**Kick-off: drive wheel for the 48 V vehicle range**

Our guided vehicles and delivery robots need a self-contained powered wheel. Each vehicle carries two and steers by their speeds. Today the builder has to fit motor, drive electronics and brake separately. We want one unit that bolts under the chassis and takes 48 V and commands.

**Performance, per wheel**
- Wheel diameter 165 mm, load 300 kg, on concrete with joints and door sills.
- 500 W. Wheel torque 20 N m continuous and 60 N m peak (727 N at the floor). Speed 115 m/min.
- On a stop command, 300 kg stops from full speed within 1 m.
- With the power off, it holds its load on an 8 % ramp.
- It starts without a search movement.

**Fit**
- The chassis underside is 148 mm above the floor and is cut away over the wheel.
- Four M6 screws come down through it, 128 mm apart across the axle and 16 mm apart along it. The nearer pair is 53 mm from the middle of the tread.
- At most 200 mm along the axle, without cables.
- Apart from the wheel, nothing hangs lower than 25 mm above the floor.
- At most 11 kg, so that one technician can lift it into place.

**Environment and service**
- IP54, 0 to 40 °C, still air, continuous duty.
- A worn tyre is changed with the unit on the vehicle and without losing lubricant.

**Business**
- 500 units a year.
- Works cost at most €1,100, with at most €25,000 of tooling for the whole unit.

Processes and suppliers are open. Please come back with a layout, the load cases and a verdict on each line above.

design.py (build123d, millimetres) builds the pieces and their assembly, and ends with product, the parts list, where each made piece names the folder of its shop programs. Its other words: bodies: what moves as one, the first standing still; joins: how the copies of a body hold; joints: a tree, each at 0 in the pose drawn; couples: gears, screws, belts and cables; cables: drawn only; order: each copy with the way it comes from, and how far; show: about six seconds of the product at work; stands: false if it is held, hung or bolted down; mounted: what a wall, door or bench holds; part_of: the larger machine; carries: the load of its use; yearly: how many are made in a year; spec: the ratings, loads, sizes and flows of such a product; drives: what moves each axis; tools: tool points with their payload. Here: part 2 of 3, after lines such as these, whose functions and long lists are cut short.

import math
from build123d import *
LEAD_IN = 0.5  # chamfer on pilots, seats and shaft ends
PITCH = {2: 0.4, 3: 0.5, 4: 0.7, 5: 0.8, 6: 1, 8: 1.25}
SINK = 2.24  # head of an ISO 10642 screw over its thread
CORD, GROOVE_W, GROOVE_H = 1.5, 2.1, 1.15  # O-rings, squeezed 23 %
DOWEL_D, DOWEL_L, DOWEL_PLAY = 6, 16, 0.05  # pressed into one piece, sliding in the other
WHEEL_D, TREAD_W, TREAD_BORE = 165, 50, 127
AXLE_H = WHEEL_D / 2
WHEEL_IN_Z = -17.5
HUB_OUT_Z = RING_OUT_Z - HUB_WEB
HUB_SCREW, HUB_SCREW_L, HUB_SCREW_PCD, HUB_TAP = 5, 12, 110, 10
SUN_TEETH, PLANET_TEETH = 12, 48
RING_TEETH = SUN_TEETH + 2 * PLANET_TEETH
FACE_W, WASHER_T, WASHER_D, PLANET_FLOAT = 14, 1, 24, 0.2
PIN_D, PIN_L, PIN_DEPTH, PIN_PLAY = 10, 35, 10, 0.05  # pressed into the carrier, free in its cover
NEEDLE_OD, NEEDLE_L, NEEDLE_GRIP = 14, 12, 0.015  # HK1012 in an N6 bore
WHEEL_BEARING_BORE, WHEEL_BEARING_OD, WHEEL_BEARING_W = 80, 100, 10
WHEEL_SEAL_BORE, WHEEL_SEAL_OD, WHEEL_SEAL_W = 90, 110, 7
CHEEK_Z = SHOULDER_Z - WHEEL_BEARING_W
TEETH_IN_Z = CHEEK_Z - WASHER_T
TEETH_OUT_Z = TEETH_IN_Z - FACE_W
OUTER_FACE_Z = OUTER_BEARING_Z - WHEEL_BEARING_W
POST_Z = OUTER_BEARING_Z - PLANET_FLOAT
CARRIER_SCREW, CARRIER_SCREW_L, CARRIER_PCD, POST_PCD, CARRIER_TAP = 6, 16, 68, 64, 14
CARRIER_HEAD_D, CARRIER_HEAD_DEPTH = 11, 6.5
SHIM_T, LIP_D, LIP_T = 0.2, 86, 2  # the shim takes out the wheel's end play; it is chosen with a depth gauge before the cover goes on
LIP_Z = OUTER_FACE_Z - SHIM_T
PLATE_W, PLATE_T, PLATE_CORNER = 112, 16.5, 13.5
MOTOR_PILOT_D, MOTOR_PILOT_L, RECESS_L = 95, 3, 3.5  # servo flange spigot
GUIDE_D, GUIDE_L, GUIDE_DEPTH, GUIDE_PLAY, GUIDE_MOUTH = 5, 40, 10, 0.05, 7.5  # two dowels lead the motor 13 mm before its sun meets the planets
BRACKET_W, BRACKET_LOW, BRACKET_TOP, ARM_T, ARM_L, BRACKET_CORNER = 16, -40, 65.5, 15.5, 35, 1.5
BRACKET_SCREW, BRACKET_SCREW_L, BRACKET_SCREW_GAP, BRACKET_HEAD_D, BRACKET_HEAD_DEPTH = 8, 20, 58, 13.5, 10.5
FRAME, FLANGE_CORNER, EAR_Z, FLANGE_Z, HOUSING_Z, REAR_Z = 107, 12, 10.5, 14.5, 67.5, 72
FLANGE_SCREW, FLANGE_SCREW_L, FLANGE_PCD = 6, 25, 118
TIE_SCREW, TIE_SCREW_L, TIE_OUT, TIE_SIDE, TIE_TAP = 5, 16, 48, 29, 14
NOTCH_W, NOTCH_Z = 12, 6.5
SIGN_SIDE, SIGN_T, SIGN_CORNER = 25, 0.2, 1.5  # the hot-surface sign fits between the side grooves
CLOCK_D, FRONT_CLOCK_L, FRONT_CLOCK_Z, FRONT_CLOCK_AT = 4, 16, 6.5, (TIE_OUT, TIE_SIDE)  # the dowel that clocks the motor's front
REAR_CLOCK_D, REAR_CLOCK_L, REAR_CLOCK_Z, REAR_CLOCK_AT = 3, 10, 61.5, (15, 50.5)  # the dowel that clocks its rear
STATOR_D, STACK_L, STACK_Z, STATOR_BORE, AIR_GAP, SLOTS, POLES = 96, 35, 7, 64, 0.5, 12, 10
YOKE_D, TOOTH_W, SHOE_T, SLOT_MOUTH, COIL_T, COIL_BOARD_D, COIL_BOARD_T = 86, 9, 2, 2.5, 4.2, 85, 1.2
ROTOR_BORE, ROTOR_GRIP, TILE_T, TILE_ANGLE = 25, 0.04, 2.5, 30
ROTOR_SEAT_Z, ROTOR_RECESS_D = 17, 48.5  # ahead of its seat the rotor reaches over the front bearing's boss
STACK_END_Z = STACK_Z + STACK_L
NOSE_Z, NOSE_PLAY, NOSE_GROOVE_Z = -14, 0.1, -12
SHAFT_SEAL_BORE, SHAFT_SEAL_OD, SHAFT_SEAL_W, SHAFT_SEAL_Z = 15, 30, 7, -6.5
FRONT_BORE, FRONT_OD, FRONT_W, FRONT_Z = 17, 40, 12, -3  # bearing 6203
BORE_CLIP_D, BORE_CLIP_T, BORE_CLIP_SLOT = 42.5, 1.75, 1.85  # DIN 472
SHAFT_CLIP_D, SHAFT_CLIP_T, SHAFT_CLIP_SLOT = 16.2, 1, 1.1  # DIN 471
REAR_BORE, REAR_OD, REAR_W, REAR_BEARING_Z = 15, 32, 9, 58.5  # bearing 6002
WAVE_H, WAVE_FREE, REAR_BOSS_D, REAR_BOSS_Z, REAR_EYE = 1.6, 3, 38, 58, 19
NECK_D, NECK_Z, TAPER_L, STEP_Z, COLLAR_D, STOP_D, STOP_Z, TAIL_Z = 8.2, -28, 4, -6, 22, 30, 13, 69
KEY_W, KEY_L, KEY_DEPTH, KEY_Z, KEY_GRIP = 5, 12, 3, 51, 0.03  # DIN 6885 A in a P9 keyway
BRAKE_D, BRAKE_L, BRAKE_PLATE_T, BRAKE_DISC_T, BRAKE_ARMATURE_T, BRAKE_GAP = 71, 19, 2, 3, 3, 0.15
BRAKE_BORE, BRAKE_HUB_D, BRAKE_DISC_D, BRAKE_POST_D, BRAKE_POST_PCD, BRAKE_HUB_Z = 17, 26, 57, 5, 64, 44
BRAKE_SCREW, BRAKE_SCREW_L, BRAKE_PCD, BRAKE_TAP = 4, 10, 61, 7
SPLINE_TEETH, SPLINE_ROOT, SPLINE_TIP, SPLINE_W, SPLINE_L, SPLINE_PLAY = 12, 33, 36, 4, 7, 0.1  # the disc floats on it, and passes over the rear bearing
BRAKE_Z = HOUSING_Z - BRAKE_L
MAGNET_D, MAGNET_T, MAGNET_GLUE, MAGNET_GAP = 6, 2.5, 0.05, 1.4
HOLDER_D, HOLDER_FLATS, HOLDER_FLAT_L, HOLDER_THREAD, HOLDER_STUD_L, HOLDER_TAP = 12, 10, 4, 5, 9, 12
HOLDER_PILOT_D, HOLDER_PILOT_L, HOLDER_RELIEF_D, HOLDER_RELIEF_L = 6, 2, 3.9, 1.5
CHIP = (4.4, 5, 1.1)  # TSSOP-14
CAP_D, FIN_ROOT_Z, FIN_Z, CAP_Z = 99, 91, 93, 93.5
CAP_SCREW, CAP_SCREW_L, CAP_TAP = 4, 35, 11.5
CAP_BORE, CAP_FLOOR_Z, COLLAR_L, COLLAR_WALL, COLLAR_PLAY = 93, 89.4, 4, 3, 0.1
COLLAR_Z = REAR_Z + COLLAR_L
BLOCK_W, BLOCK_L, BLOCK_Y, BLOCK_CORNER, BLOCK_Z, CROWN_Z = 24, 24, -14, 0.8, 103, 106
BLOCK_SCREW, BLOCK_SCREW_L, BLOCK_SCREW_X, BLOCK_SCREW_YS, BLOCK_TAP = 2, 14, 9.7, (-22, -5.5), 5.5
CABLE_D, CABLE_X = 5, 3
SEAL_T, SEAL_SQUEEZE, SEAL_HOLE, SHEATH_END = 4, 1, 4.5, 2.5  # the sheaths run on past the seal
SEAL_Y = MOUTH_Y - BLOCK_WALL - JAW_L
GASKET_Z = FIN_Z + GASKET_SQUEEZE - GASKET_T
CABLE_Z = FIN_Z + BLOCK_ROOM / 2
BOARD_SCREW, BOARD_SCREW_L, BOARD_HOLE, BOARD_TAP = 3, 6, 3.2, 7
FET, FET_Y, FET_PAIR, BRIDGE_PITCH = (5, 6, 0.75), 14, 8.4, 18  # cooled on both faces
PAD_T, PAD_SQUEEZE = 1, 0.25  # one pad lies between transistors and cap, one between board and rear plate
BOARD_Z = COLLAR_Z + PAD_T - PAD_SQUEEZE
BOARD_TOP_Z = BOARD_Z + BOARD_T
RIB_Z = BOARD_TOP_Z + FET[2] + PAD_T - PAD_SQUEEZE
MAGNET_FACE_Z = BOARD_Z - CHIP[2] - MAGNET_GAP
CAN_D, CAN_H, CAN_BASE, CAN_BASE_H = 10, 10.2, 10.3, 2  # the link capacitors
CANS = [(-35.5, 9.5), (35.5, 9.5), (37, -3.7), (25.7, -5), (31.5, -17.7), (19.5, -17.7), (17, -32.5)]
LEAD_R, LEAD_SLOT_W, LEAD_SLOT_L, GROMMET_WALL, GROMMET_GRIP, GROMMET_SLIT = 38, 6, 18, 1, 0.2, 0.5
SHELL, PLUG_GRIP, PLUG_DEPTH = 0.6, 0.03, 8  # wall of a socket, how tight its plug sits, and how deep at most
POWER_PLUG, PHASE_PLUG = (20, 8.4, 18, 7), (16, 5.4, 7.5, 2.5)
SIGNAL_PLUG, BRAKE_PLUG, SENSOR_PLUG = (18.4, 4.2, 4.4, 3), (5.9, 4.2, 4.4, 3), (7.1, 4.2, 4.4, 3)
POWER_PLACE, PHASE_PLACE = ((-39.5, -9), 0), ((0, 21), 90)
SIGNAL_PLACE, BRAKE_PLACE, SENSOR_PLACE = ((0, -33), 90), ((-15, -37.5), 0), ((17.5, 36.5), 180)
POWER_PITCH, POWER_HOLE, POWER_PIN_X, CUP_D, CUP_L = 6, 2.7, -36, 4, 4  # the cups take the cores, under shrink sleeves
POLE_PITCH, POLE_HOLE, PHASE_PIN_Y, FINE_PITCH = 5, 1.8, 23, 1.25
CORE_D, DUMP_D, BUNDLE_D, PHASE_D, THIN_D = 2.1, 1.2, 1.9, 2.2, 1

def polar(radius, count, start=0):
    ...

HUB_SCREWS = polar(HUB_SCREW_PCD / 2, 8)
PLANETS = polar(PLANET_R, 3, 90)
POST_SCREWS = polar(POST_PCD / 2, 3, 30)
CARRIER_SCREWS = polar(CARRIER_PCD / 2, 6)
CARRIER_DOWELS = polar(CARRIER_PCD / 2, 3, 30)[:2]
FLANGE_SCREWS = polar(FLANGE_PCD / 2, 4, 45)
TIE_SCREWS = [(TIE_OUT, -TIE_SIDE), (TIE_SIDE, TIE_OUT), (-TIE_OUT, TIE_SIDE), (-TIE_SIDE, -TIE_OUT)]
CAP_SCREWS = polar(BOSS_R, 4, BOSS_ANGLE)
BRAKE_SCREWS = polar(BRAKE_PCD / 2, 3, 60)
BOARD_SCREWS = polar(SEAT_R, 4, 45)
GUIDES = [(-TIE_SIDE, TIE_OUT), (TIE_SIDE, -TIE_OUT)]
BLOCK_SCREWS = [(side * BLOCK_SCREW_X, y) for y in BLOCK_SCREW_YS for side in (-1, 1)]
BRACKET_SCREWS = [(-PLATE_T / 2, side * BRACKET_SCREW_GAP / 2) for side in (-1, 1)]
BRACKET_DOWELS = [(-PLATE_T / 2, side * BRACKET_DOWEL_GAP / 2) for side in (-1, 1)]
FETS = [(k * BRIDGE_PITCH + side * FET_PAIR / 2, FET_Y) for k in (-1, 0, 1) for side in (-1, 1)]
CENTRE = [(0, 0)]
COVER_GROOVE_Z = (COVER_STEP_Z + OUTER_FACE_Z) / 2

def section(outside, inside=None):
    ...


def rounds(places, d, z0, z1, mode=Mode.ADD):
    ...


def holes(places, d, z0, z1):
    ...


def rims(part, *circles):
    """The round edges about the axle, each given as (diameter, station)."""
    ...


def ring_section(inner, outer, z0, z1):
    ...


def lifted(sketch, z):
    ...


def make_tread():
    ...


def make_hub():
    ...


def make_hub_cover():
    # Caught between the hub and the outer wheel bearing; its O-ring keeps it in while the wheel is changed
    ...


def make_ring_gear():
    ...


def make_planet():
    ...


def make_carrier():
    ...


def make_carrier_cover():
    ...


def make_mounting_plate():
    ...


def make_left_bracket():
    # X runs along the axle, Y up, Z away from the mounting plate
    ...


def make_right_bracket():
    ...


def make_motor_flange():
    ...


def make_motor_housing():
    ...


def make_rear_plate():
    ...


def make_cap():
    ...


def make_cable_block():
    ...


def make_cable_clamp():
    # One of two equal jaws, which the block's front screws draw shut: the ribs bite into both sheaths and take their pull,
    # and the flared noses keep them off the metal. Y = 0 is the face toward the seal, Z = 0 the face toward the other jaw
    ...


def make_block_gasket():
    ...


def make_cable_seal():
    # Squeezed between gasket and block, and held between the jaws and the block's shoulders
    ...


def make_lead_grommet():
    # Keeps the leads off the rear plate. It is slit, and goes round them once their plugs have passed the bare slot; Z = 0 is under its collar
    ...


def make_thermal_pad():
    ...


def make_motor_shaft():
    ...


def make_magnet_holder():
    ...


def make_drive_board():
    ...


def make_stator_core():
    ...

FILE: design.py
def make_stator_coil():
    with BuildPart() as coil:
        with BuildSketch(Plane.YZ.offset(STATOR_BORE / 2 + SHOE_T + 0.3)):
            with Locations((0, STACK_L / 2)):
                RectangleRounded(TOOTH_W + 2 * COIL_T, STACK_L + 2 * COIL_T, COIL_T + 1)
                Rectangle(TOOTH_W, STACK_L, mode=Mode.SUBTRACT)
        extrude(amount=(YOKE_D - STATOR_BORE) / 2 - SHOE_T - 1.3)
    return coil.part


def make_coil_board():
    with BuildPart() as board:
        revolve(ring_section(STATOR_BORE + 4 * SHOE_T, COIL_BOARD_D, 0, COIL_BOARD_T), Axis.Z)
    return board.part


ROTOR_CORE_D = STATOR_BORE - 2 * (AIR_GAP + TILE_T)


def make_rotor_core():
    seat = ROTOR_SEAT_Z - STACK_Z
    inside = [(ROTOR_RECESS_D, 0, LEAD_IN), (ROTOR_RECESS_D, seat), (ROTOR_BORE, seat, LEAD_IN), (ROTOR_BORE, STACK_L, LEAD_IN)]
    with BuildPart() as core:
        revolve(section([(ROTOR_CORE_D, 0), (ROTOR_CORE_D, STACK_L)], inside), Axis.Z)
    return core.part


def make_rotor_magnet():
    with BuildPart() as tile:
        revolve(ring_section(ROTOR_CORE_D, ROTOR_CORE_D + 2 * TILE_T, 0, STACK_L), Axis.Z, TILE_ANGLE)
    return tile.part


# Bought: the brake, drawn without current; Z = 0 is the outer face of its side plate
BRAKE_POSTS = polar(BRAKE_POST_PCD / 2, 3)
ARMATURE_Z = BRAKE_PLATE_T + BRAKE_DISC_T


def make_brake_body():
    coil = ARMATURE_Z + BRAKE_ARMATURE_T + BRAKE_GAP
    with BuildPart() as body:
        revolve(section([(BRAKE_D, coil), (BRAKE_D, BRAKE_L, LEAD_IN)], [(REAR_BOSS_D, coil), (REAR_BOSS_D, BRAKE_L, LEAD_IN)]), Axis.Z)
        rounds(BRAKE_POSTS, BRAKE_POST_D, 0, coil)
        revolve(ring_section(REAR_BOSS_D, BRAKE_D, 0, BRAKE_PLATE_T), Axis.Z)
        holes(BRAKE_SCREWS, BRAKE_SCREW, BRAKE_L - BRAKE_TAP, BRAKE_L)
    return body.part


def make_brake_armature():
    with BuildPart() as armature:
        revolve(ring_section(REAR_BOSS_D, BRAKE_D, ARMATURE_Z, ARMATURE_Z + BRAKE_ARMATURE_T), Axis.Z)
        holes(BRAKE_POSTS, BRAKE_POST_D + 0.1, ARMATURE_Z, ARMATURE_Z + BRAKE_ARMATURE_T)
    return armature.part


def spline(play=0):
    """Straight-sided"""
    with BuildSketch() as teeth:
        with PolarLocations(SPLINE_ROOT / 2, SPLINE_TEETH):
            Rectangle(2 * (SPLINE_TIP - SPLINE_ROOT), SPLINE_W + play)
        Circle((SPLINE_ROOT + play) / 2)
        Circle((SPLINE_TIP + play) / 2, mode=Mode.INTERSECT)
    return teeth.sketch


def make_brake_disc():
    # Only the spline turns it: along the shaft it finds its own place between side plate and armature
    with BuildPart() as disc:
        rounds(CENTRE, BRAKE_DISC_D, BRAKE_PLATE_T, ARMATURE_Z)
        extrude(spline(SPLINE_PLAY), SPLINE_L, mode=Mode.SUBTRACT)
    return disc.part


def make_brake_hub():
    front, back, nose = BRAKE_HUB_Z - BRAKE_Z, REAR_BEARING_Z - BRAKE_Z, REAR_BORE + 5
    outside = [(BRAKE_HUB_D, front), (BRAKE_HUB_D, 0), (SPLINE_TIP, 0), (SPLINE_TIP, SPLINE_L, 1), (nose, SPLINE_L), (nose, back)]
    with BuildPart() as hub:
        revolve(section(outside, [(BRAKE_BORE, front, LEAD_IN), (BRAKE_BORE, back)]), Axis.Z)
        with BuildSketch():
            Circle(SPLINE_TIP)
            add(spline(), mode=Mode.SUBTRACT)
        extrude(amount=SPLINE_L, mode=Mode.SUBTRACT)
        Box(KEY_W, BRAKE_BORE / 2 + KEY_W - KEY_DEPTH + 0.3, 2 * BRAKE_L, align=(Align.CENTER, Align.MIN, Align.CENTER), mode=Mode.SUBTRACT)
    return hub.part


# Bought: bearings, seals and springs
NEEDLE_D, NEEDLES, NEEDLE_WALL = 1.5, 18, 0.5
# Ball bearings: bore, outside diameter, width, ball
WHEEL_SIZES = (WHEEL_BEARING_BORE, WHEEL_BEARING_OD, WHEEL_BEARING_W, 5)
FRONT_SIZES = (FRONT_BORE, FRONT_OD, FRONT_W, 6.7)
REAR_SIZES = (REAR_BORE, REAR_OD, REAR_W, 4.8)


def race(bore, outer, width, ball, outside, sealed=False):
    middle = (bore + outer) / 2
    small, large = (middle + 0.6 * ball, outer) if outside else (bore, middle - 0.6 * ball)
    with BuildPart() as ring:
        with BuildSketch(Plane.XZ) as half:
            with Locations(((small + large) / 4, width / 2)):
                Rectangle((large - small) / 2, width)
            chamfer(half.vertices(), 0.4)
            with Locations((middle / 2, width / 2)):
                Circle(0.52 * ball, mode=Mode.SUBTRACT)
        revolve(axis=Axis.Z)
        for z in (0.4, width - 1) if sealed else ():
            revolve(ring_section(middle - 0.6 * ball + 0.4, small + 1, z, z + 0.6), Axis.Z)
    return ring.part


def caged_balls(bore, outer, width, ball, count):
    middle = (bore + outer) / 2
    with BuildPart() as balls:
        revolve(ring_section(middle - 0.36 * ball, middle + 0.36 * ball, width / 2 - 0.2 * ball, width / 2 + 0.6 * ball), Axis.Z)
        with Locations((0, 0, width / 2)):
            with PolarLocations(middle / 2, count):
                Sphere(ball / 2)
    return balls.part


def make_wheel_bearing_outer_ring():
    return race(*WHEEL_SIZES, outside=True)


def make_wheel_bearing_inner_ring():
    return race(*WHEEL_SIZES, outside=False)


def make_wheel_bearing_balls():
    return caged_balls(*WHEEL_SIZES, 33)


def make_front_bearing_outer_ring():
    return race(*FRONT_SIZES, outside=True, sealed=True)


def make_front_bearing_inner_ring():
    return race(*FRONT_SIZES, outside=False)


def make_front_bearing_balls():
    return caged_balls(*FRONT_SIZES, 8)


def make_rear_bearing_outer_ring():
    return race(*REAR_SIZES, outside=True, sealed=True)


def make_rear_bearing_inner_ring():
    return race(*REAR_SIZES, outside=False)


def make_rear_bearing_balls():
    return caged_balls(*REAR_SIZES, 9)


def make_needle_cup():
    with BuildPart() as cup:
        Cylinder(NEEDLE_OD / 2, NEEDLE_L)
        fillet(cup.edges().filter_by(GeomType.CIRCLE), 0.8 * NEEDLE_WALL)
        Cylinder(NEEDLE_OD / 2 - NEEDLE_WALL, NEEDLE_L - 2 * NEEDLE_WALL, mode=Mode.SUBTRACT)
        Cylinder(PIN_D / 2 + 0.2 * NEEDLE_D, NEEDLE_L, mode=Mode.SUBTRACT)
    return cup.part


def make_needle_cage():
    middle, room = (PIN_D + NEEDLE_D) / 2, NEEDLE_L - 2 * NEEDLE_WALL
    with BuildPart() as cage:
        Cylinder(middle + 0.25 * NEEDLE_D, room - 0.2)
        Cylinder(middle - 0.2 * NEEDLE_D, room, mode=Mode.SUBTRACT)
        with PolarLocations(middle, NEEDLES):
            Cylinder(NEEDLE_D / 2 - 0.01, room - 0.4 * NEEDLE_D - 0.6)
    return cage.part


def plain_ring(bore, outer, width, edge=0):
    corner = (edge,) if edge else ()
    with BuildPart() as ring:
        revolve(section([(outer, 0, *corner), (outer, width, *corner)], [(bore, 0, *corner), (bore, width, *corner)]), Axis.Z)
    return ring.part


def make_thrust_washer():
    return plain_ring(PIN_D + 0.1, WASHER_D, WASHER_T)


def make_bearing_shim():
    return plain_ring(WHEEL_BEARING_BORE + 1, LIP_D, SHIM_T)


def lip_seal(bore, outer, width, dust_lip=False):
    """Z = 0 is the air side; the lip is drawn as it sits on its shaft."""
    r, room = bore / 2, (outer - bore) / 2
    case = [(0.93, 0), (1, 0.1), (1, 0.9), (0.93, 1), (0.76, 1), (0.72, 0.95), (0.72, 0.28)]
    lip = [(0.3, 0.28), (0.25, 0.42), (0.3, 0.56), (0.3, 0.76), (0.36, 0.8), (0.36, 0.88), (0.3, 0.95), (0.23, 0.95), (0, 0.72), (0.205, 0.28)]
    lip += [(0, 0.1), (0.03, 0.05), (0.18, 0.12), (0.22, 0)] if dust_lip else [(0.22, 0)]
    with BuildPart() as seal:
        with BuildSketch(Plane.XZ):
            with BuildLine():
                Polyline(*[(r + a * room, b * width) for a, b in case], *[(r + a * width, b * width) for a, b in lip], close=True)
            make_face()
            with Locations((r + 0.34 * width, 0.66 * width)):
                Circle(0.07 * width)  # the garter spring
        revolve(axis=Axis.Z)
    return seal.part


def make_wheel_seal():
    return lip_seal(WHEEL_SEAL_BORE, WHEEL_SEAL_OD, WHEEL_SEAL_W, dust_lip=True)


def make_shaft_seal():
    return lip_seal(SHAFT_SEAL_BORE, SHAFT_SEAL_OD, SHAFT_SEAL_W)


COVER_ORING, NOSE_ORING, FLANGE_ORING, HOUSING_ORING, CAP_ORING = 97.5, 41.5, 98, 94, 90.5  # bores; each is stretched a little onto its groove, and stays there


def o_ring(bore):
    with BuildPart() as ring:
        Torus((bore + CORD) / 2, CORD / 2)
    return ring.part


def make_cover_o_ring():
    return o_ring(COVER_ORING)


def make_nose_o_ring():
    return o_ring(NOSE_ORING)


def make_flange_o_ring():
    return o_ring(FLANGE_ORING)


def make_housing_o_ring():
    return o_ring(HOUSING_ORING)


def make_cap_o_ring():
    return o_ring(CAP_ORING)


def make_wave_spring():
    # Drawn as fitted, squeezed from WAVE_FREE; it presses the rotor toward the wheel and takes the play out of both bearings.
    # Its overlapping ends let it spread and cling in the rear plate's bore; drawn as a closed ring
    outer, inner, sheet = REAR_OD - 0.04, 26.4, 0.4
    wave = (WAVE_H - sheet) / 2
    turns = [math.radians(10 * k) for k in range(36)]
    edges = [Edge.make_spline([(d / 2 * math.cos(a), d / 2 * math.sin(a), wave + wave * math.cos(3 * a)) for a in turns], periodic=True) for d in (inner, outer)]
    with BuildPart() as spring:
        extrude(Face.make_surface_from_curves(*edges), amount=sheet, dir=(0, 0, 1))
    return spring.part


def make_shaft_circlip():
    inner, back, lug, wide, gap, eye = SHAFT_CLIP_D / 2, 2.3, 3.8, 3.4, 3.3, 1.7
    across = (gap + wide) / 2
    with BuildPart() as clip:
        with BuildSketch():
            with Locations((0, 0.2 * back)):
                Circle(inner + 0.8 * back)
            with Locations((-across, -0.6 * inner), (across, -0.6 * inner)):
                Rectangle(wide, inner + lug, align=(Align.CENTER, Align.MAX))
            Circle(inner + lug, mode=Mode.INTERSECT)
            Circle(inner, mode=Mode.SUBTRACT)
            Rectangle(gap, inner + 2 * lug, align=(Align.CENTER, Align.MAX), mode=Mode.SUBTRACT)
            with Locations(*[(side * across, -math.sqrt((inner + lug - eye) ** 2 - across**2)) for side in (-1, 1)]):
                Circle(eye / 2, mode=Mode.SUBTRACT)
        extrude(amount=SHAFT_CLIP_T)
    return clip.part


def make_bore_circlip():
    outer, back, lug, gap, eye = BORE_CLIP_D / 2, 3.9, 5.8, 7, 2.5
    reach, across = outer - lug + eye, gap / 2 + eye
    turn = math.asin(across / reach)
    with BuildPart() as clip:
        with BuildSketch():
            Circle(outer + back)
            with Locations((0, -0.2 * back)):
                Circle(outer - 0.8 * back, mode=Mode.SUBTRACT)
            with Locations(Rotation(0, 0, math.degrees(turn))):
                with Locations((-gap / 4, -outer)):
                    Rectangle(2 * eye + gap / 2, 2 * lug)
            mirror(about=Plane.YZ)
            Circle(outer, mode=Mode.INTERSECT)
            Rectangle(gap, 2 * outer, align=(Align.CENTER, Align.MAX), mode=Mode.SUBTRACT)
            with Locations(*[(side * across, -reach * math.cos(turn)) for side in (-1, 1)]):
                Circle(eye / 2, mode=Mode.SUBTRACT)
        extrude(amount=BORE_CLIP_T)
    return clip.part


# Bought: pins and screws


def make_brake_key():
    with BuildPart() as key:
        with BuildSketch():
            SlotOverall(KEY_L, KEY_W)
        extrude(amount=KEY_W)
        chamfer(key.edges().group_by(Axis.Z)[0] + key.edges().group_by(Axis.Z)[-1], 0.3)
    return key.part


def pin(d, length):
    with BuildPart() as rod:
        rounds(CENTRE, d, 0, length)
        chamfer(rod.edges().filter_by(GeomType.CIRCLE), 0.1 * d)
    return rod.part


def make_planet_pin():
    return pin(PIN_D, PIN_L)


def make_dowel():
    return pin(DOWEL_D, DOWEL_L)


def make_guide_dowel():
    return pin(GUIDE_D, GUIDE_L)


def make_front_dowel():
    return pin(CLOCK_D, FRONT_CLOCK_L)


def make_rear_dowel():
    return pin(REAR_CLOCK_D, REAR_CLOCK_L)


def make_encoder_magnet():
    with BuildPart() as magnet:
        rounds(CENTRE, MAGNET_D, 0, MAGNET_T)
        chamfer(magnet.edges().filter_by(GeomType.CIRCLE), 0.2)
    return magnet.part


def screw(d, length, head, key, socket):
    """head: its corners from the shank upward; socket: how deep the hexagon of size key is sunk."""
    with BuildPart() as bolt:
        revolve(section([(d, -length, min(0.6, 0.12 * d)), *head]), Axis.Z)
        with BuildSketch(Plane.XY.offset(head[-1][1])):
            RegularPolygon(key / 2, 6, major_radius=False)
        extrude(amount=-socket, mode=Mode.SUBTRACT)
    return bolt.part


def cap_screw(d, length):
    across, key = {2: (3.8, 1.5), 5: (8.5, 4), 6: (10, 5), 8: (13, 6)}[d]
    return screw(d, length, [(d, 0), (across, 0), (across, d, 0.08 * d)], key, 0.55 * d)


def countersunk_screw(d, length):
    return screw(d, length, [(d, (1 - SINK) * d / 2), (SINK * d, 0)], {4: 2.5, 5: 3}[d], 0.44 * d)


def make_bracket_screw():
    return cap_screw(BRACKET_SCREW, BRACKET_SCREW_L)


def make_flange_screw():
    return cap_screw(FLANGE_SCREW, FLANGE_SCREW_L)


def make_carrier_screw():
    return cap_screw(CARRIER_SCREW, CARRIER_SCREW_L)


def make_housing_screw():
    return cap_screw(TIE_SCREW, TIE_SCREW_L)


def make_block_screw():
    return cap_screw(BLOCK_SCREW, BLOCK_SCREW_L)


def make_hub_screw():
    return countersunk_screw(HUB_SCREW, HUB_SCREW_L)


def make_cap_screw():
    return countersunk_screw(CAP_SCREW, CAP_SCREW_L)


def make_brake_screw():
    return countersunk_screw(BRAKE_SCREW, BRAKE_SCREW_L)


def make_board_screw():
    return screw(BOARD_SCREW, BOARD_SCREW_L, [(BOARD_SCREW, 0), (5.7, 0), (5.7, 0.25), (5.2, 0.7), (4.1, 1.3), (2.6, 1.65)], 2, 1)


# Bought: the parts of the board that other pieces touch, face or make room for
UP = (Align.CENTER, Align.CENTER, Align.MIN)


def make_transistor():
    with BuildPart() as package:
        Box(*FET, align=UP)
    return package.part


def make_link_capacitor():
    with BuildPart() as can:
        Box(CAN_BASE, CAN_BASE, CAN_BASE_H, align=UP)
        rounds(CENTRE, CAN_D, CAN_BASE_H, CAN_H)
        fillet(rims(can, (CAN_D, CAN_H)), 0.5)
    return can.part


def make_encoder_chip():
    with BuildPart() as package:
        Box(*CHIP, align=UP)
        with GridLocations(0, 0.65, 1, 7):
            Box(CHIP[0] + 2, 0.25, 0.2, align=UP)
    return package.part


def keyed(width, thick):
    """A connector's section; two cut corners let the plug in one way only."""
    with BuildSketch() as shape:
        Rectangle(width, thick)
        chamfer(shape.vertices().group_by(Axis.X)[-1], thick / 4)
    return shape.sketch


def socket(width, thick, length, _):
    with BuildPart() as shell:
        Box(width, thick, length, align=UP)
        extrude(lifted(keyed(width - 2 * SHELL, thick - 2 * SHELL), length), -min(PLUG_DEPTH, length - 2 * SHELL), mode=Mode.SUBTRACT)
    return shell.part


def plug(width, thick, length, grip):
    with BuildPart() as housing:
        extrude(lifted(keyed(width - 2 * SHELL, thick - 2 * SHELL + PLUG_GRIP), length), -min(PLUG_DEPTH, length - 2 * SHELL))
        with Locations((0, 0, length)):
            Box(width, thick, grip, align=UP)
    return housing.part


def make_power_socket():
    return socket(*POWER_PLUG)

def make_power_plug():
    back = sum(POWER_PLUG[2:])
    with BuildPart() as housing:
        add(plug(*POWER_PLUG))
        rounds([(k * POWER_PITCH, 0) for k in (-1, 0, 1)], CUP_D, back, back + CUP_L)
    return housing.part


def make_signal_socket():
    return socket(*SIGNAL_PLUG)


def make_signal_plug():
    return plug(*SIGNAL_PLUG)


def make_phase_socket():
    return socket(*PHASE_PLUG)


def make_phase_plug():
    # With its round ends it passes the rear plate's slot, before the grommet goes in
    width, thick, length, grip = PHASE_PLUG
    with BuildPart() as housing:
        add(plug(*PHASE_PLUG))
        with BuildSketch():
            SlotOverall(width + SHELL, thick - SHELL / 2)
        extrude(amount=length + grip, mode=Mode.INTERSECT)
    return housing.part


def make_brake_socket():
    return socket(*BRAKE_PLUG)


def make_brake_plug():
    return plug(*BRAKE_PLUG)


def make_thermistor_socket():
    return socket(*SENSOR_PLUG)


def make_thermistor_plug():
    return plug(*SENSOR_PLUG)


# Bought: the hot-surface sign


def make_warning_sign():
    height = SIGN_SIDE * math.sqrt(3) / 2
    with BuildPart() as sign:
        with BuildSketch() as triangle:
            Polygon((-SIGN_SIDE / 2, -height / 2), (SIGN_SIDE / 2, -height / 2), (0, height / 2), align=None)
            fillet(triangle.vertices(), SIGN_CORNER)
        extrude(amount=SIGN_T)
    return sign.part


AXLE = Location(Plane(origin=(0, 0, AXLE_H), x_dir=(0, 1, 0), z_dir=(1, 0, 0)))
FLIP = Rotation(180, 0, 0)


def at(z=0, place=(0, 0), turn=0):
    return AXLE * Location((*place, z), (0, 0, turn))


def beside(side, place=(0, 0), out=0):
    """On the mounting plate's left (-1) or right (1) edge, with Z pointing outward."""
    return Location((place[0], side * (PLATE_W / 2 + out), AXLE_H + place[1]), (-90 * side, 0, 0))


def point(x, y, z):
    """A point about the axle, in the product's frame."""
    return [z, x, AXLE_H + y]


def lying(sizes, place):
    """A connector on the board, with Z pointing out of its socket's mouth."""
    return at(BOARD_TOP_Z + sizes[1] / 2, place[0], place[1] - 90) * Rotation(-90, 0, 0)


POWER_AT, SIGNAL_AT, PHASE_AT = lying(POWER_PLUG, POWER_PLACE), lying(SIGNAL_PLUG, SIGNAL_PLACE), lying(PHASE_PLUG, PHASE_PLACE)
BRAKE_AT, SENSOR_AT = lying(BRAKE_PLUG, BRAKE_PLACE), lying(SENSOR_PLUG, SENSOR_PLACE)
RING_TURN = 180 / RING_TEETH  # a tooth of the ring stands over each planet
WHEEL_BEARING_ZS = (CHEEK_Z, OUTER_FACE_Z)
PLANET_Z = TEETH_OUT_Z - PLANET_FLOAT / 2
NEEDLE_Z = PLANET_Z + FACE_W / 2

if __name__ == "__main__":
    assembly = Compound(children=[
        at() * make_mounting_plate(),  # Mounting plate-1
        Location((0, -PLATE_W / 2, AXLE_H), (90, 0, 0)) * make_left_bracket(),  # Left bracket-1
        Location((0, PLATE_W / 2, AXLE_H), (90, 0, 0)) * make_right_bracket(),  # Right bracket-1
        *[beside(side, p, BRACKET_W - BRACKET_HEAD_DEPTH) * make_bracket_screw() for side in (-1, 1) for p in BRACKET_SCREWS],  # Bracket screw
        *[beside(side, p, -DOWEL_L / 2) * make_dowel() for side in (-1, 1) for p in BRACKET_DOWELS],  # Dowel
        *[at(-PLATE_T - DOWEL_L / 2, p) * make_dowel() for p in CARRIER_DOWELS],  # Dowel
        *[at(-GUIDE_DEPTH, p) * make_guide_dowel() for p in GUIDES],  # Guide dowel
        at() * make_carrier(),  # Carrier-1
        *[at(-RECESS_L - CARRIER_HEAD_DEPTH, p) * make_carrier_screw() for p in CARRIER_SCREWS],  # Carrier screw
        at() * make_carrier_cover(),  # Carrier cover-1
        *[at(LIP_Z - LIP_T + CARRIER_HEAD_DEPTH, p) * FLIP * make_carrier_screw() for p in POST_SCREWS],  # Carrier screw
        at(LIP_Z) * make_bearing_shim(),  # Bearing shim-1
        *[at(CHEEK_Z + PIN_DEPTH - PIN_L, p) * make_planet_pin() for p in PLANETS],  # Planet pin
        *[at(z, p) * make_thrust_washer() for z in (TEETH_IN_Z, POST_Z) for p in PLANETS],  # Thrust washer
        *[at(PLANET_Z, p, 180 / PLANET_TEETH) * make_planet() for p in PLANETS],  # Planet
        *[at(NEEDLE_Z, p) * make_needle_cup() for p in PLANETS],  # Needle cup
        *[at(NEEDLE_Z, p) * make_needle_cage() for p in PLANETS],  # Needle cage
        at(turn=RING_TURN) * make_ring_gear(),  # Ring gear-1
        *[at(z) * make_wheel_bearing_outer_ring() for z in WHEEL_BEARING_ZS],  # Wheel bearing outer ring
        *[at(z) * make_wheel_bearing_inner_ring() for z in WHEEL_BEARING_ZS],  # Wheel bearing inner ring
        *[at(z) * make_wheel_bearing_balls() for z in WHEEL_BEARING_ZS],  # Wheel bearing balls
        at(WHEEL_IN_Z) * FLIP * make_wheel_seal(),  # Wheel seal-1
        at() * make_hub_cover(),  # Hub cover-1
        at(COVER_GROOVE_Z) * make_cover_o_ring(),  # Cover O-ring-1
        at(turn=RING_TURN) * make_hub(),  # Hub-1
        at() * make_tread(),  # Tread-1
        *[at(turn=RING_TURN) * Location((*p, HUB_OUT_Z)) * FLIP * make_hub_screw() for p in HUB_SCREWS],  # Hub screw
        at() * make_motor_flange(),  # Motor flange-1
        *[at(EAR_Z, p) * make_flange_screw() for p in FLANGE_SCREWS],  # Flange screw
        at(FRONT_CLOCK_Z, FRONT_CLOCK_AT) * make_front_dowel(),  # Front dowel-1
        at(NOSE_GROOVE_Z + GROOVE_W / 2) * make_nose_o_ring(),  # Nose O-ring-1
        at(SHAFT_SEAL_Z) * FLIP * make_shaft_seal(),  # Shaft seal-1
        at(FRONT_Z) * make_front_bearing_outer_ring(),  # Front bearing outer ring-1
        at(FRONT_Z) * make_front_bearing_inner_ring(),  # Front bearing inner ring-1
        at(FRONT_Z) * make_front_bearing_balls(),  # Front bearing balls-1
        at(FRONT_Z + FRONT_W) * make_bore_circlip(),  # Bore circlip-1
        at(FRONT_Z - SHAFT_CLIP_T) * make_shaft_circlip(),  # Shaft circlip-1
        at() * make_motor_shaft(),  # Motor shaft-1
        at(STACK_Z) * make_rotor_core(),  # Rotor core-1
        *[at(STACK_Z, turn=360 * k / POLES) * make_rotor_magnet() for k in range(POLES)],  # Rotor magnet
        at() * make_motor_housing(),  # Motor housing-1
        at(FLANGE_Z - GROOVE_H / 2) * make_flange_o_ring(),  # Flange O-ring-1
        at(HOUSING_Z + GROOVE_H / 2) * make_housing_o_ring(),  # Housing O-ring-1
        *[at(NOTCH_Z, p) * FLIP * make_housing_screw() for p in TIE_SCREWS],  # Housing screw
        *[at(REAR_Z, p) * make_housing_screw() for p in TIE_SCREWS],  # Housing screw
        at(STACK_Z) * make_stator_core(),  # Stator core-1
        *[at(STACK_Z, turn=360 * k / SLOTS) * make_stator_coil() for k in range(SLOTS)],  # Stator coil
        at(STACK_END_Z + COIL_T) * make_coil_board(),  # Coil board-1
        at(KEY_Z, (0, BRAKE_BORE / 2 - KEY_DEPTH)) * Rotation(-90, 0, 90) * make_brake_key(),  # Brake key-1
        at(BRAKE_Z) * make_brake_hub(),  # Brake hub-1
        at(BRAKE_Z) * make_brake_body(),  # Brake body-1
        at(BRAKE_Z) * make_brake_armature(),  # Brake armature-1
        at(BRAKE_Z) * make_brake_disc(),  # Brake disc-1
        *[at(REAR_Z, p) * make_brake_screw() for p in BRAKE_SCREWS],  # Brake screw
        at(REAR_BEARING_Z) * make_rear_bearing_outer_ring(),  # Rear bearing outer ring-1
        at(REAR_BEARING_Z) * make_rear_bearing_inner_ring(),  # Rear bearing inner ring-1
        at(REAR_BEARING_Z) * make_rear_bearing_balls(),  # Rear bearing balls-1
        at(REAR_BEARING_Z + REAR_W) * make_wave_spring(),  # Wave spring-1
        at() * make_rear_plate(),  # Rear plate-1
        at(REAR_CLOCK_Z, REAR_CLOCK_AT) * make_rear_dowel(),  # Rear dowel-1
        *[at(REAR_Z, turn=turn) * Location((LEAD_R, 0)) * make_lead_grommet() for turn in (90, 270)],  # Lead grommet
        at() * make_magnet_holder(),  # Magnet holder-1
        at(MAGNET_FACE_Z - MAGNET_T) * make_encoder_magnet(),  # Encoder magnet-1
        at(BOARD_Z) * make_drive_board(),  # Drive board-1
        *[at(BOARD_TOP_Z, p) * make_board_screw() for p in BOARD_SCREWS],  # Board screw
        at(BOARD_Z) * FLIP * make_encoder_chip(),  # Encoder chip-1
        *[at(BOARD_TOP_Z, p) * make_transistor() for p in FETS],  # Transistor
        *[at(BOARD_TOP_Z, p) * make_link_capacitor() for p in CANS],  # Link capacitor
        POWER_AT * make_power_socket(),  # Power socket-1
        POWER_AT * make_power_plug(),  # Power plug-1
        SIGNAL_AT * make_signal_socket(),  # Signal socket-1
        SIGNAL_AT * make_signal_plug(),  # Signal plug-1
        PHASE_AT * make_phase_socket(),  # Phase socket-1
        PHASE_AT * make_phase_plug(),  # Phase plug-1
        BRAKE_AT * make_brake_socket(),  # Brake socket-1
        BRAKE_AT * make_brake_plug(),  # Brake plug-1
        SENSOR_AT * make_thermistor_socket(),  # Thermistor socket-1
        SENSOR_AT * make_thermistor_plug(),  # Thermistor plug-1
        *[at(z, (0, FET_Y)) * make_thermal_pad() for z in (RIB_Z - PAD_T, COLLAR_Z)],  # Thermal pad
        at(REAR_Z + COLLAR_L / 2) * make_cap_o_ring(),  # Cap O-ring-1
        at() * make_cap(),  # Cap-1
        *[at(CAP_Z, p) * make_cap_screw() for p in CAP_SCREWS],  # Cap screw
        at(GASKET_Z) * make_block_gasket(),  # Block gasket-1
        at(CABLE_Z, (0, SEAL_Y)) * Rotation(90, 0, 0) * make_cable_seal(),  # Cable seal-1
        *[at(CABLE_Z, (0, SEAL_Y)) * Rotation(0, turn, 0) * make_cable_clamp() for turn in (0, 180)],  # Cable clamp
        at() * make_cable_block(),  # Cable block-1
        *[at(BLOCK_Z, p) * make_block_screw() for p in BLOCK_SCREWS],  # Block screw
        *[beside(side, ((FLANGE_Z + HOUSING_Z) / 2, 0), (FRAME - PLATE_W) / 2) * Rotation(0, 0, 90 + 90 * side) * make_warning_sign() for side in (-1, 1)],  # Warning sign
    ])


def copies(name, first, last=None):
    return [f"{name}-{k}" for k in (range(first, last + 1) if last else range(1, first + 1))]


def bearing(name, k=1):
    return [f"{name} bearing {part}-{k}" for part in ("outer ring", "inner ring", "balls")]


def tapped(places, d, mouth, end):
    return [{"male": False, "d": d, "pitch": PITCH[d], "from": [*p, mouth], "to": [*p, end]} for p in places]


def made(folder, material, finish, **more):
    return {"folder": folder, "material": material, "finish": finish, **more}


def bought(name, material, finish, grams, **more):
    return {"bought": name, "material": material, "finish": finish, "grams": grams, **more}


def put(names, way, travel):
    return {"put": [names] if isinstance(names, str) else names, "from": way, "travel": travel}


def lead(d, finish, *stations):
    """A cable through stations (x, y, z, heading) about the axle; all lie on the fixed frame."""
    return {"d": d, "finish": finish, "through": [["frame", point(x, y, z), [heading[2], heading[0], heading[1]]] for x, y, z, heading in stations]}


def supply_cable(x, bow):
    """From inside the block up and out toward the vehicle."""
    return lead(CABLE_D, "black rubber", (x, SHEATH_Y, CABLE_Z, NORTH), (x, 12, CABLE_Z, NORTH), (x, 29.5, 104.5 + bow, (0, 1, 0.95)), (x, 49, 115.5 + bow, NORTH), (x, 57 - 2 * bow, 115.3 + bow, (0, 1, -0.05)))


def plug_end(sizes, place, across, more=0):
    """The station where a lead enters its plug, so far to the left of the plug's middle."""
    (x, y), turn = place
    out, (u, v) = sum(sizes[2:]) + more, polar(1, 1, turn)[0]
    return x + out * u - across * v, y + out * v + across * u, BOARD_TOP_Z + sizes[1] / 2, (-round(u), -round(v), 0)


def power_core(d, finish, aside, lower, pole):
    """From the end of the sheath down through the window, and back over the board into its cup."""
    x, z, bend = aside - CABLE_X, CABLE_Z - lower, 3.1 * CORE_D - lower
    end = plug_end(POWER_PLUG, POWER_PLACE, pole * POWER_PITCH, CUP_L)
    back = [(x, SHEATH_Y - bend, end[2] + bend, INWARD), (x, SHEATH_Y, end[2], NORTH)] if pole >= 0 else []
    return lead(d, finish, (x, SHEATH_Y, z, SOUTH), (x, SHEATH_Y - bend, z - bend, INWARD), *back, end)


def signal_cores(side):
    """Six cores as one bundle"""
    x, end = CABLE_X + side * BUNDLE_D / 2, plug_end(SIGNAL_PLUG, SIGNAL_PLACE, -side * 3 * FINE_PITCH)
    return lead(BUNDLE_D, "grey plastic", (x, SHEATH_Y, CABLE_Z, SOUTH), ((x + end[0]) / 2, (SHEATH_Y + end[1]) / 2, (CABLE_Z + end[2]) / 2, (0, 0.4, -1)), end)


def stator_lead(d, finish, x, y, level, way, end):
    """From the coil board a seventh of a turn round the brake, which is its slack for lifting the rear plate, and through the grommet into its plug."""
    slot = math.degrees(math.atan2(y, x))
    start, *run = (polar(LEAD_R + 0.5, 1, slot + way * turn)[0] for turn in (52, 41, 11))
    return lead(d, finish, (*start, WINDING_END_Z, OUTWARD), *[(u, v, level, (way * v, -way * u, 0)) for u, v in run], (x, y, level + 7.5, OUTWARD), (x, y, end[2] - 3.2 * d, OUTWARD), end)


def brake_lead(side):
    x, end = side * FINE_PITCH / 2, plug_end(BRAKE_PLUG, BRAKE_PLACE, -side * FINE_PITCH / 2)
    return lead(THIN_D, "yellow plastic", (x, -BRAKE_D / 2, HOUSING_Z - 7, SOUTH), (x, -LEAD_R - 0.8, HOUSING_Z - 3.5, OUTWARD), (x, -LEAD_R - 0.8, REAR_Z + 2, OUTWARD), end)


NORTH, SOUTH, OUTWARD, INWARD = (0, 1, 0), (0, -1, 0), (0, 0, 1), (0, 0, -1)
SHEATH_Y = SEAL_Y - SEAL_T - SHEATH_END
WINDING_END_Z = STACK_END_Z + COIL_T + COIL_BOARD_T
RATIO = RING_TEETH // SUN_TEETH
BLACK = "#2b2b2d anodised aluminium"
MOTOR = "frameless servo motor 96 x 35, recessed rotor 63, bore 25, 12 slots, 10 poles, N42SH, 48 V 500 W 17.2 A, 2000 rpm, 2.4 N m, 7.2 N m peak, with thermistor"
BRAKE = "spring-applied brake 3 N m, 24 V 4.5 W, 71 x 19, with a floating splined disc"
WHEEL_BEARING = "thin section bearing 80 x 100 x 10, radial, 15 kN"  # clearance C3, for the tight seat
FRONT_BEARING, REAR_BEARING = "sealed ball bearing 6203-2RS, 17 x 40 x 12", "sealed ball bearing 6002-2RS, 15 x 32 x 9"
NEEDLE_BEARING = "drawn cup needle bearing HK1012, 10 x 14 x 12"
FROM_CAP, FROM_WHEEL = [1, 0, 0], [-1, 0, 0]
STATOR = ["Stator core-1", *copies("Stator coil", SLOTS), "Coil board-1"]
ROTOR = ["Rotor core-1", *copies("Rotor magnet", POLES)]
CONNECTORS = ("Power", "Signal", "Phase", "Brake", "Thermistor")
BOARD_PARTS = [*copies("Transistor", 6), *copies("Link capacitor", len(CANS)), *(f"{c} socket-1" for c in CONNECTORS)]

product = {
    "name": "Integrated servo drive wheel",
    "yearly": 500,
    "pieces": {
        "Tread": made("tread", "rubber", "#ff7a1c plastic"),
        "Hub": made("hub", "steel C45", "blackened steel"),
        "Hub cover": made("hub_cover", "aluminium 6061-T6", BLACK),
        "Ring gear": made("ring_gear", "alloy steel 42CrMo4", "blackened steel"),
        "Planet": made("planet", "case-hardening steel 16MnCr5", "ground steel"),
        "Carrier": made("carrier", "alloy steel 42CrMo4", "blackened steel"),
        "Carrier cover": made("carrier_cover", "steel C45", "steel"),
        "Mounting plate": made("mounting_plate", "aluminium 6061-T6", BLACK),
        "Left bracket": made("left_bracket", "alloy steel 42CrMo4", "#2b2b2d paint"),  # quenched and tempered: the arms see up to 390 MPa at the first chassis hole
        "Right bracket": made("right_bracket", "alloy steel 42CrMo4", "#2b2b2d paint"),
        "Motor flange": made("motor_flange", "aluminium 6061-T6", BLACK),
        "Motor housing": made("motor_housing", "aluminium 6063-T6", BLACK),
        "Rear plate": made("rear_plate", "aluminium 6061-T6", BLACK),
        "Cap": made("cap", "aluminium 6061-T6", BLACK),
        "Cable block": made("cable_block", "aluminium 6061-T6", BLACK),
        "Motor shaft": made("motor_shaft", "case-hardening steel 16MnCr5", "ground steel", threads=tapped(CENTRE, HOLDER_THREAD, TAIL_Z - HOLDER_PILOT_L - LEAD_IN, TAIL_Z - HOLDER_TAP)),
        "Magnet holder": made("magnet_holder", "brass C360", "brass", threads=[{"male": True, "d": HOLDER_THREAD, "pitch": PITCH[HOLDER_THREAD], "from": [0, 0, TAIL_Z - HOLDER_STUD_L], "to": [0, 0, TAIL_Z - HOLDER_PILOT_L - HOLDER_RELIEF_L]}]),
        "Drive board": made("drive_board", "FR4", "green"),
        "Thermal pad": made("thermal_pad", "silicone", "light blue silicone"),  # soft insulating gap filler, 6 W/m K, sticky on one side
        "Block gasket": made("block_gasket", "rubber NBR", "black rubber"),
        "Cable clamp": made("cable_clamp", "PA12", "black plastic"),
        "Cable seal": made("cable_seal", "rubber NBR", "black rubber"),
        "Lead grommet": made("lead_grommet", "rubber NBR", "black rubber"),
        "Stator core": bought(MOTOR, "laminated silicon steel", "steel", 740),
        "Stator coil": bought(MOTOR, "enamelled copper on a former", "copper", 25),
        "Coil board": bought(MOTOR, "glass-epoxy board", "green", 5),
        "Rotor core": bought(MOTOR, "laminated silicon steel", "steel", 470),
        "Rotor magnet": bought(MOTOR, "neodymium magnet", "nickel", 10.4),
        "Brake body": bought(BRAKE, "mild steel with a potted coil and springs", "zinc steel", 280, threads=tapped(BRAKE_SCREWS, BRAKE_SCREW, BRAKE_L, BRAKE_L - BRAKE_TAP)),
        "Brake armature": bought(BRAKE, "mild steel S235", "nitrided grey steel", 75),
        "Brake disc": bought(BRAKE, "splined disc with friction linings", "black linings", 12),
        "Brake hub": bought("splined hub for the spring-applied brake, bore 17 with keyway, 36 x 14.5", "steel C45", "bright steel", 52),
        "Wheel bearing outer ring": bought(WHEEL_BEARING, "bearing steel", "ground steel", 70),
        "Wheel bearing inner ring": bought(WHEEL_BEARING, "bearing steel", "ground steel", 62),
        "Wheel bearing balls": bought(WHEEL_BEARING, "steel balls in a brass cage", "brass", 19),
        "Needle cup": bought(NEEDLE_BEARING, "case-hardened sheet steel", "bright steel", 2.6),
        "Needle cage": bought(NEEDLE_BEARING, "bearing steel 100Cr6 needles in a steel cage", "bright steel", 2.2),
        "Front bearing outer ring": bought(FRONT_BEARING, "bearing steel", "ground steel", 35),
        "Front bearing inner ring": bought(FRONT_BEARING, "bearing steel", "ground steel", 18),
        "Front bearing balls": bought(FRONT_BEARING, "steel balls in a steel cage", "bright steel", 12),
        "Rear bearing outer ring": bought(REAR_BEARING, "bearing steel", "ground steel", 16),
        "Rear bearing inner ring": bought(REAR_BEARING, "bearing steel", "ground steel", 9),
        "Rear bearing balls": bought(REAR_BEARING, "steel balls in a steel cage", "bright steel", 5),
        "Planet pin": bought("hardened bearing pin 10 h6 x 35, 60 HRC, ground", "hardened steel, 60 HRC", "ground steel", 21),
        "Thrust washer": bought("hardened thrust washer AS 1024, 10 x 24 x 1", "hardened steel", "ground steel", 2.9),
        "Bearing shim": bought("shim ring 81 x 86 x 0.2", "spring steel", "bright steel", 1),
        "Wheel seal": bought("rotary shaft seal 90 x 110 x 7, type AS with dust lip, nbr", "rubber", "black rubber", 42),
        "Shaft seal": bought("rotary shaft seal 15 x 30 x 7, type A, nbr", "rubber", "black rubber", 8),
        "Cover O-ring": {"bought": f"ORING {COVER_ORING}x{CORD}"},
        "Nose O-ring": {"bought": f"ORING {NOSE_ORING}x{CORD}"},
        "Flange O-ring": {"bought": f"ORING {FLANGE_ORING}x{CORD}"},
        "Housing O-ring": {"bought": f"ORING {HOUSING_ORING}x{CORD}"},
        "Cap O-ring": {"bought": f"ORING {CAP_ORING}x{CORD}"},
        "Wave spring": bought(f"overlap-type wave spring washer for bearing 6002, clings in its bore, 32 x 26.4 x 0.4, {WAVE_FREE} high, 50 N at {WAVE_H}", "spring steel", "bright steel", 0.7, flexible=True),
        "Shaft circlip": bought("shaft circlip DIN 471 17 x 1, groove 16.2 x 1.1", "spring steel", "blackened spring steel", 0.8, flexible=True),
        "Bore circlip": bought("bore circlip DIN 472 40 x 1.75, groove 42.5 x 1.85", "spring steel", "blackened spring steel", 5, flexible=True),
        "Brake key": bought("parallel key DIN6885 A 5 x 5 x 12, steel C45", "steel C45", "bright steel", 2.1),
        "Dowel": {"bought": f"ISO2338 {DOWEL_D}x{DOWEL_L}"},
        "Guide dowel": {"bought": f"ISO2338 {GUIDE_D}x{GUIDE_L}"},
        "Front dowel": {"bought": f"ISO2338 {CLOCK_D}x{FRONT_CLOCK_L}"},
        "Rear dowel": {"bought": f"ISO2338 {REAR_CLOCK_D}x{REAR_CLOCK_L}"},
        "Encoder magnet": {"bought": f"MAGNET {MAGNET_D}x{MAGNET_T}"},  # magnetised across its diameter
        "Bracket screw": {"bought": f"ISO4762 M{BRACKET_SCREW}x{BRACKET_SCREW_L}", "finish": "blackened steel"},
        "Flange screw": {"bought": f"ISO4762 M{FLANGE_SCREW}x{FLANGE_SCREW_L}", "finish": "blackened steel"},
        "Carrier screw": {"bought": f"ISO4762 M{CARRIER_SCREW}x{CARRIER_SCREW_L}", "finish": "blackened steel"},
        "Housing screw": {"bought": f"ISO4762 M{TIE_SCREW}x{TIE_SCREW_L}", "finish": "blackened steel"},
        "Block screw": {"bought": f"ISO4762 M{BLOCK_SCREW}x{BLOCK_SCREW_L}", "finish": "blackened steel"},
        "Hub screw": {"bought": f"ISO10642 M{HUB_SCREW}x{HUB_SCREW_L}", "finish": "blackened steel"},
        "Cap screw": {"bought": f"ISO10642 M{CAP_SCREW}x{CAP_SCREW_L}", "finish": "blackened steel"},
        "Brake screw": {"bought": f"ISO10642 M{BRAKE_SCREW}x{BRAKE_SCREW_L}"},
        "Board screw": {"bought": f"ISO7380 M{BOARD_SCREW}x{BOARD_SCREW_L}"},
        "Transistor": bought("MOSFET BSC040N10NS5SC, 100 V 140 A, 4 milliohm, 175 C, 5 x 6 with a metal top, 1.4 K/W to it", "epoxy on copper", "black plastic", 0.1),
        "Link capacitor": bought("hybrid polymer electrolytic capacitor 56 uF 80 V, 125 C, 2.2 A ripple, 10 x 10.2", "aluminium", "aluminium", 1.3),
        "Encoder chip": bought("magnetic angle sensor AS5047D, absolute, 14 bit, TSSOP-14", "epoxy on copper", "black plastic", 0.1),
        "Power socket": bought("keyed power socket, MR60 type, 3 poles, 3.5 contacts, 30 A, 60 A peak, 120 C, lying", "PA6", "yellow plastic", 5),
        "Power plug": bought("keyed power plug, MR60 type, 3 poles, 3.5 contacts, 30 A, 60 A peak, 120 C", "PA6", "yellow plastic", 4),
        "Signal socket": bought("latching signal socket Molex CLIK-Mate, 12 poles, 1.25 pitch, 1 A, 105 C, lying", "PA6", "white plastic", 0.5),
        "Signal plug": bought("latching signal plug Molex CLIK-Mate, 12 poles, 1.25 pitch, 1 A, 105 C", "PA6", "white plastic", 0.4),
        "Phase socket": bought("keyed power socket, 3 poles, 5 pitch, 30 A, 60 A peak, lying", "PA6", "yellow plastic", 1.8),
        "Phase plug": bought("keyed power plug, 3 poles, 5 pitch, 30 A, 60 A peak", "PA6", "yellow plastic", 1.8),
        "Brake socket": bought("latching socket Molex CLIK-Mate, 2 poles, 1.25 pitch, 1 A, 105 C, lying", "PA6", "white plastic", 0.15),
        "Brake plug": bought("latching plug Molex CLIK-Mate, 2 poles, 1.25 pitch, 1 A, 105 C", "PA6", "white plastic", 0.1),
        "Thermistor socket": bought("latching socket Molex CLIK-Mate, 3 poles, 1.25 pitch, 1 A, 105 C, lying", "PA6", "white plastic", 0.2),
        "Thermistor plug": bought("latching plug Molex CLIK-Mate, 3 poles, 1.25 pitch, 1 A, 105 C", "PA6", "white plastic", 0.1),
        "Warning sign": bought("hot-surface warning sign ISO 7010 W017, triangle of 25 side, self-adhesive, 120 C", "polyester film", "yellow plastic", 0.1),
    },
    "bodies": {  # balls and needles run at their own speed, but are listed with the ring that turns
        "frame": ["Mounting plate-1"],
        "wheel": ["Tread-1", "Hub-1", *copies("Hub screw", 8), "Hub cover-1", "Cover O-ring-1", "Ring gear-1", "Wheel seal-1", *copies("Wheel bearing outer ring", 2), *copies("Wheel bearing balls", 2)],
        "rotor": ["Motor shaft-1", *ROTOR, "Front bearing inner ring-1", "Front bearing balls-1", "Rear bearing inner ring-1", "Rear bearing balls-1", "Shaft circlip-1", "Brake key-1", "Brake hub-1", "Brake disc-1", "Magnet holder-1", "Encoder magnet-1"],
        **{f"planet {k}": [f"Planet-{k}", f"Needle cup-{k}", f"Needle cage-{k}"] for k in (1, 2, 3)},
    },
    "joins": [  # every screw goes in with medium-strength thread locker, which is not listed
        ["Tread-1", "Hub-1", "overmould"],
        *[[ring, "Ring gear-1", "press"] for ring in ("Wheel seal-1", *copies("Wheel bearing outer ring", 2))],
        *[[f"Needle cup-{k}", f"Planet-{k}", "press"] for k in (1, 2, 3)],
        *[[rod, "Carrier-1", "press"] for rod in (*copies("Planet pin", 3), *copies("Dowel", 5, 6))],
        *[[rod, "Mounting plate-1", "press"] for rod in (*copies("Dowel", 4), *copies("Guide dowel", 2))],
        ["Front dowel-1", "Motor flange-1", "press"],
        ["Rear dowel-1", "Motor housing-1", "press"],
        ["Shaft seal-1", "Motor flange-1", "press"],
        *[[grommet, "Rear plate-1", "press"] for grommet in copies("Lead grommet", 2)],
        *[[name, "Motor shaft-1", "press"] for name in ("Rotor core-1", "Front bearing inner ring-1", "Rear bearing inner ring-1", "Brake key-1")],
        ["Stator core-1", "Motor housing-1", "press"],  # shrunk in, with the housing at 150 C
        ["Magnet holder-1", "Motor shaft-1", "glue"],  # thread locker, since the shaft turns both ways
        ["Encoder magnet-1", "Magnet holder-1", "glue"],
        ["Thermal pad-1", "Cap-1", "glue"],
        ["Thermal pad-2", "Rear plate-1", "glue"],
        *[[sign, "Motor housing-1", "glue"] for sign in copies("Warning sign", 2)],
        *[[name, "Drive board-1", "solder"] for name in ("Encoder chip-1", *BOARD_PARTS)],
        *[[f"{c} plug-1", f"{c} socket-1", "press"] for c in CONNECTORS],  # plugged by hand, held by contact springs or a latch
    ],
    "joints": [
        {"name": "wheel", "type": "hinge", "on": "frame", "moves": "wheel", "at": point(0, 0, WHEEL_IN_Z - TREAD_W / 2), "axis": [1, 0, 0]},
        {"name": "rotor", "type": "hinge", "on": "frame", "moves": "rotor", "at": point(0, 0, ROTOR_SEAT_Z), "axis": [1, 0, 0]},
        *[{"name": f"planet {k}", "type": "hinge", "on": "frame", "moves": f"planet {k}", "at": point(*p, TEETH_IN_Z - FACE_W / 2), "axis": [1, 0, 0]} for k, p in enumerate(PLANETS, 1)],
    ],
    "couples": [
        *[{"follows": f"planet {k}", "drive": "wheel", "ratio": RING_TEETH / PLANET_TEETH, "between": [f"Planet-{k}", "Ring gear-1"]} for k in (1, 2, 3)],
        {"follows": "rotor", "drive": "planet 1", "ratio": -PLANET_TEETH / SUN_TEETH, "between": ["Motor shaft-1", "Planet-1"]},
    ],
    "drives": [{"joint": "wheel", "by": ["Stator core-1", "Rotor core-1"], "rated": 20, "peak": 60, "speed": round(2000 * 6 / RATIO), "brake": True}],

    # Supply rails
    #   48 V from the vehicle's battery, through its fuse and its contactor with precharge resistor: 17.2 A rated, 37 A for seconds;
    #     power cable, 2 x AWG 14 (32 A, 45 A for a minute) and 1 x AWG 20 in FEP under a 0.4 sheath, to the power plug (J1); 420 uF on the link
    #   24 V, 1 A from converter U1, which runs on the 48 V; signal pin 1 takes it out to the vehicle's safety relay, through a 0.5 A current limiter
    #   24 V safe, 0.25 A, is U1's supply come back from the relay's contact on signal pin 3: it alone feeds the gate supply and the brake
    #   12 V, 30 mA for the gate drivers from U2; 3.3 V, 150 mA for controller, encoder and CAN from U3
    # Loads and sensors
    #   motor, 17.2 A, 52 A peak: bridge Q1 to Q6 with drivers U4 to U6 and three 1 milliohm shunts, read to 82 A; three AWG 14 leads to the phase plug (J3)
    #   braking resistor on the vehicle, 3.9 ohm, between 48 V and the power cable's third core: chopper Q8 switches it in at 60 V and takes 920 W
    #   brake, 24 V 0.19 A: switch Q7, with a 48 V clamp for a fast drop; two leads to the brake plug (J4); signal pins 11 and 12 release it with the power off
    #   winding thermistor: controller U10; two leads to the thermistor plug (J5)
    #   encoder: chip U11 on the board, 1.4 mm from the magnet, on U10's SPI
    #   stop lines, CAN and the ready output: signal cable, 12 x AWG 28, to the signal plug (J2). There is no fan.
    # Stop button, category 1
    #   It opens the halt input (pin 10) at once, and the motor brakes with 60 N m: 300 kg stop from 1.92 m/s in 0.8 s and 0.76 m; then the brake closes and holds.
    #   After 1 s the safety relay opens both stop lines. Pin 3 takes the supply from gate drivers and brake, pin 5 shuts buffer U15 ahead of them;
    #   either alone cuts the drive, and U10 reads both and stays off if they differ.
    "cables": [
        supply_cable(-CABLE_X, 0),
        supply_cable(CABLE_X, 1.5),
        power_core(CORE_D, "black plastic", CORE_D / 2, 0, 1),
        power_core(CORE_D, "red plastic", -CORE_D / 2, 0, 0),
        power_core(DUMP_D, "orange plastic", 0, 1.4, -1),
        *[signal_cores(side) for side in (-1, 1)],
        *[stator_lead(PHASE_D, finish, k * POLE_PITCH, LEAD_R, 57.5 - 2.5 * k, 1, plug_end(PHASE_PLUG, PHASE_PLACE, -k * POLE_PITCH)) for k, finish in ((-1, "red plastic"), (0, "white plastic"), (1, "blue plastic"))],
        *[stator_lead(THIN_D, "white plastic", 7, LEAD_R + side * THIN_D / 2, 55 + side, -1, plug_end(SENSOR_PLUG, SENSOR_PLACE, -side * FINE_PITCH)) for side in (-1, 1)],
        *[brake_lead(side) for side in (-1, 1)],
    ],
    "order": [
        {"put": ["Carrier-1"]},
        put(copies("Planet pin", 3), FROM_WHEEL, 40),
        put(copies("Dowel", 5, 6), FROM_CAP, 25),
        put("Mounting plate-1", FROM_CAP, 25),
        put(copies("Carrier screw", 6), FROM_CAP, 35),
        put(copies("Guide dowel", 2), FROM_CAP, 20),
        {"group": "ring", "steps": [
            {"put": ["Ring gear-1"]},
            put(bearing("Wheel"), FROM_CAP, 30),
            put("Wheel seal-1", FROM_CAP, 15)]},
        put("@ring", FROM_WHEEL, 55),
        put(copies("Thrust washer", 3), FROM_WHEEL, 40),
        *[step for k in (1, 2, 3) for step in (
            {"group": f"planet gear {k}", "steps": [{"put": [f"Planet-{k}"]}, put([f"Needle cup-{k}", f"Needle cage-{k}"], FROM_WHEEL, 20)]},
            put(f"@planet gear {k}", FROM_WHEEL, 40))],
        put(copies("Thrust washer", 4, 6), FROM_WHEEL, 25),
        put(bearing("Wheel", 2), FROM_WHEEL, 25),
        {"group": "carrier lid", "steps": [{"put": ["Carrier cover-1"]}, put("Bearing shim-1", FROM_CAP, 20)]},
        put("@carrier lid", FROM_WHEEL, 25),
        put(copies("Carrier screw", 7, 9), FROM_WHEEL, 30),
        {"group": "motor", "steps": [
            {"put": ["Motor flange-1"]},
            put("Front dowel-1", FROM_CAP, 35),
            put("Nose O-ring-1", FROM_WHEEL, 10),
            put("Flange O-ring-1", FROM_CAP, 15),
            put(bearing("Front"), FROM_CAP, 30),
            put("Bore circlip-1", FROM_CAP, 20),
            {"group": "rotor shaft", "steps": [
                {"put": ["Motor shaft-1"]},
                put(ROTOR, FROM_CAP, 60),
                put("Brake key-1", [0, 0, 1], 25),
                put("Brake hub-1", FROM_CAP, 35),
                put(bearing("Rear"), FROM_CAP, 20)]},
            put("@rotor shaft", FROM_CAP, 80),
            put("Shaft circlip-1", FROM_WHEEL, 60),
            put("Shaft seal-1", FROM_WHEEL, 55),
            {"group": "wound housing", "steps": [{"put": ["Motor housing-1"]}, put(STATOR, FROM_WHEEL, 40), put("Rear dowel-1", FROM_CAP, 15)]},
            put("@wound housing", FROM_CAP, 65),
            put(copies("Housing screw", 4), FROM_WHEEL, 30),
            {"group": "encoder hub", "steps": [{"put": ["Magnet holder-1"]}, put("Encoder magnet-1", FROM_CAP, 10)]},
            put("@encoder hub", FROM_CAP, 20),
            {"group": "end shield", "steps": [
                {"put": ["Rear plate-1"]},
                put("Wave spring-1", FROM_WHEEL, 15),
                put(["Brake body-1", "Brake armature-1", "Brake disc-1"], FROM_WHEEL, 15),
                put(copies("Brake screw", 3), FROM_CAP, 20),
                put("Housing O-ring-1", FROM_WHEEL, 25),
                put("Cap O-ring-1", FROM_CAP, 10)]},
            put("@end shield", FROM_CAP, 30),  # the plugs pass the bare slots first; the brake is released, so that its disc finds the spline once the bearing leads
            put(copies("Housing screw", 5, 8), FROM_CAP, 25),
            put(copies("Lead grommet", 2), FROM_CAP, 15),
            put("Thermal pad-2", FROM_CAP, 10),
            {"group": "drive", "steps": [{"put": ["Drive board-1"]}, put("Encoder chip-1", FROM_WHEEL, 5), put(BOARD_PARTS, FROM_CAP, 15)]},
            put("@drive", FROM_CAP, 15),
            put(copies("Board screw", 4), FROM_CAP, 15),
            *[{"put": [f"{name} plug-1"], "path": [way, [20, 0, 0]]} for name, way in (  # all on the open board
                ("Thermistor", [0, -5, 0]), ("Phase", [0, 0, 8]), ("Brake", [0, 5, 0]), ("Signal", [0, 0, 4.2]), ("Power", [0, 10, 0]))],
            {"group": "finned cap", "steps": [{"put": ["Cap-1"]}, put("Thermal pad-1", FROM_WHEEL, 15)]},
            put("@finned cap", FROM_CAP, 25),  # cap, gasket and seal slide down the two cables from their bare outer ends
            put(copies("Cap screw", 4), FROM_CAP, 40),
            put("Block gasket-1", FROM_CAP, 10),
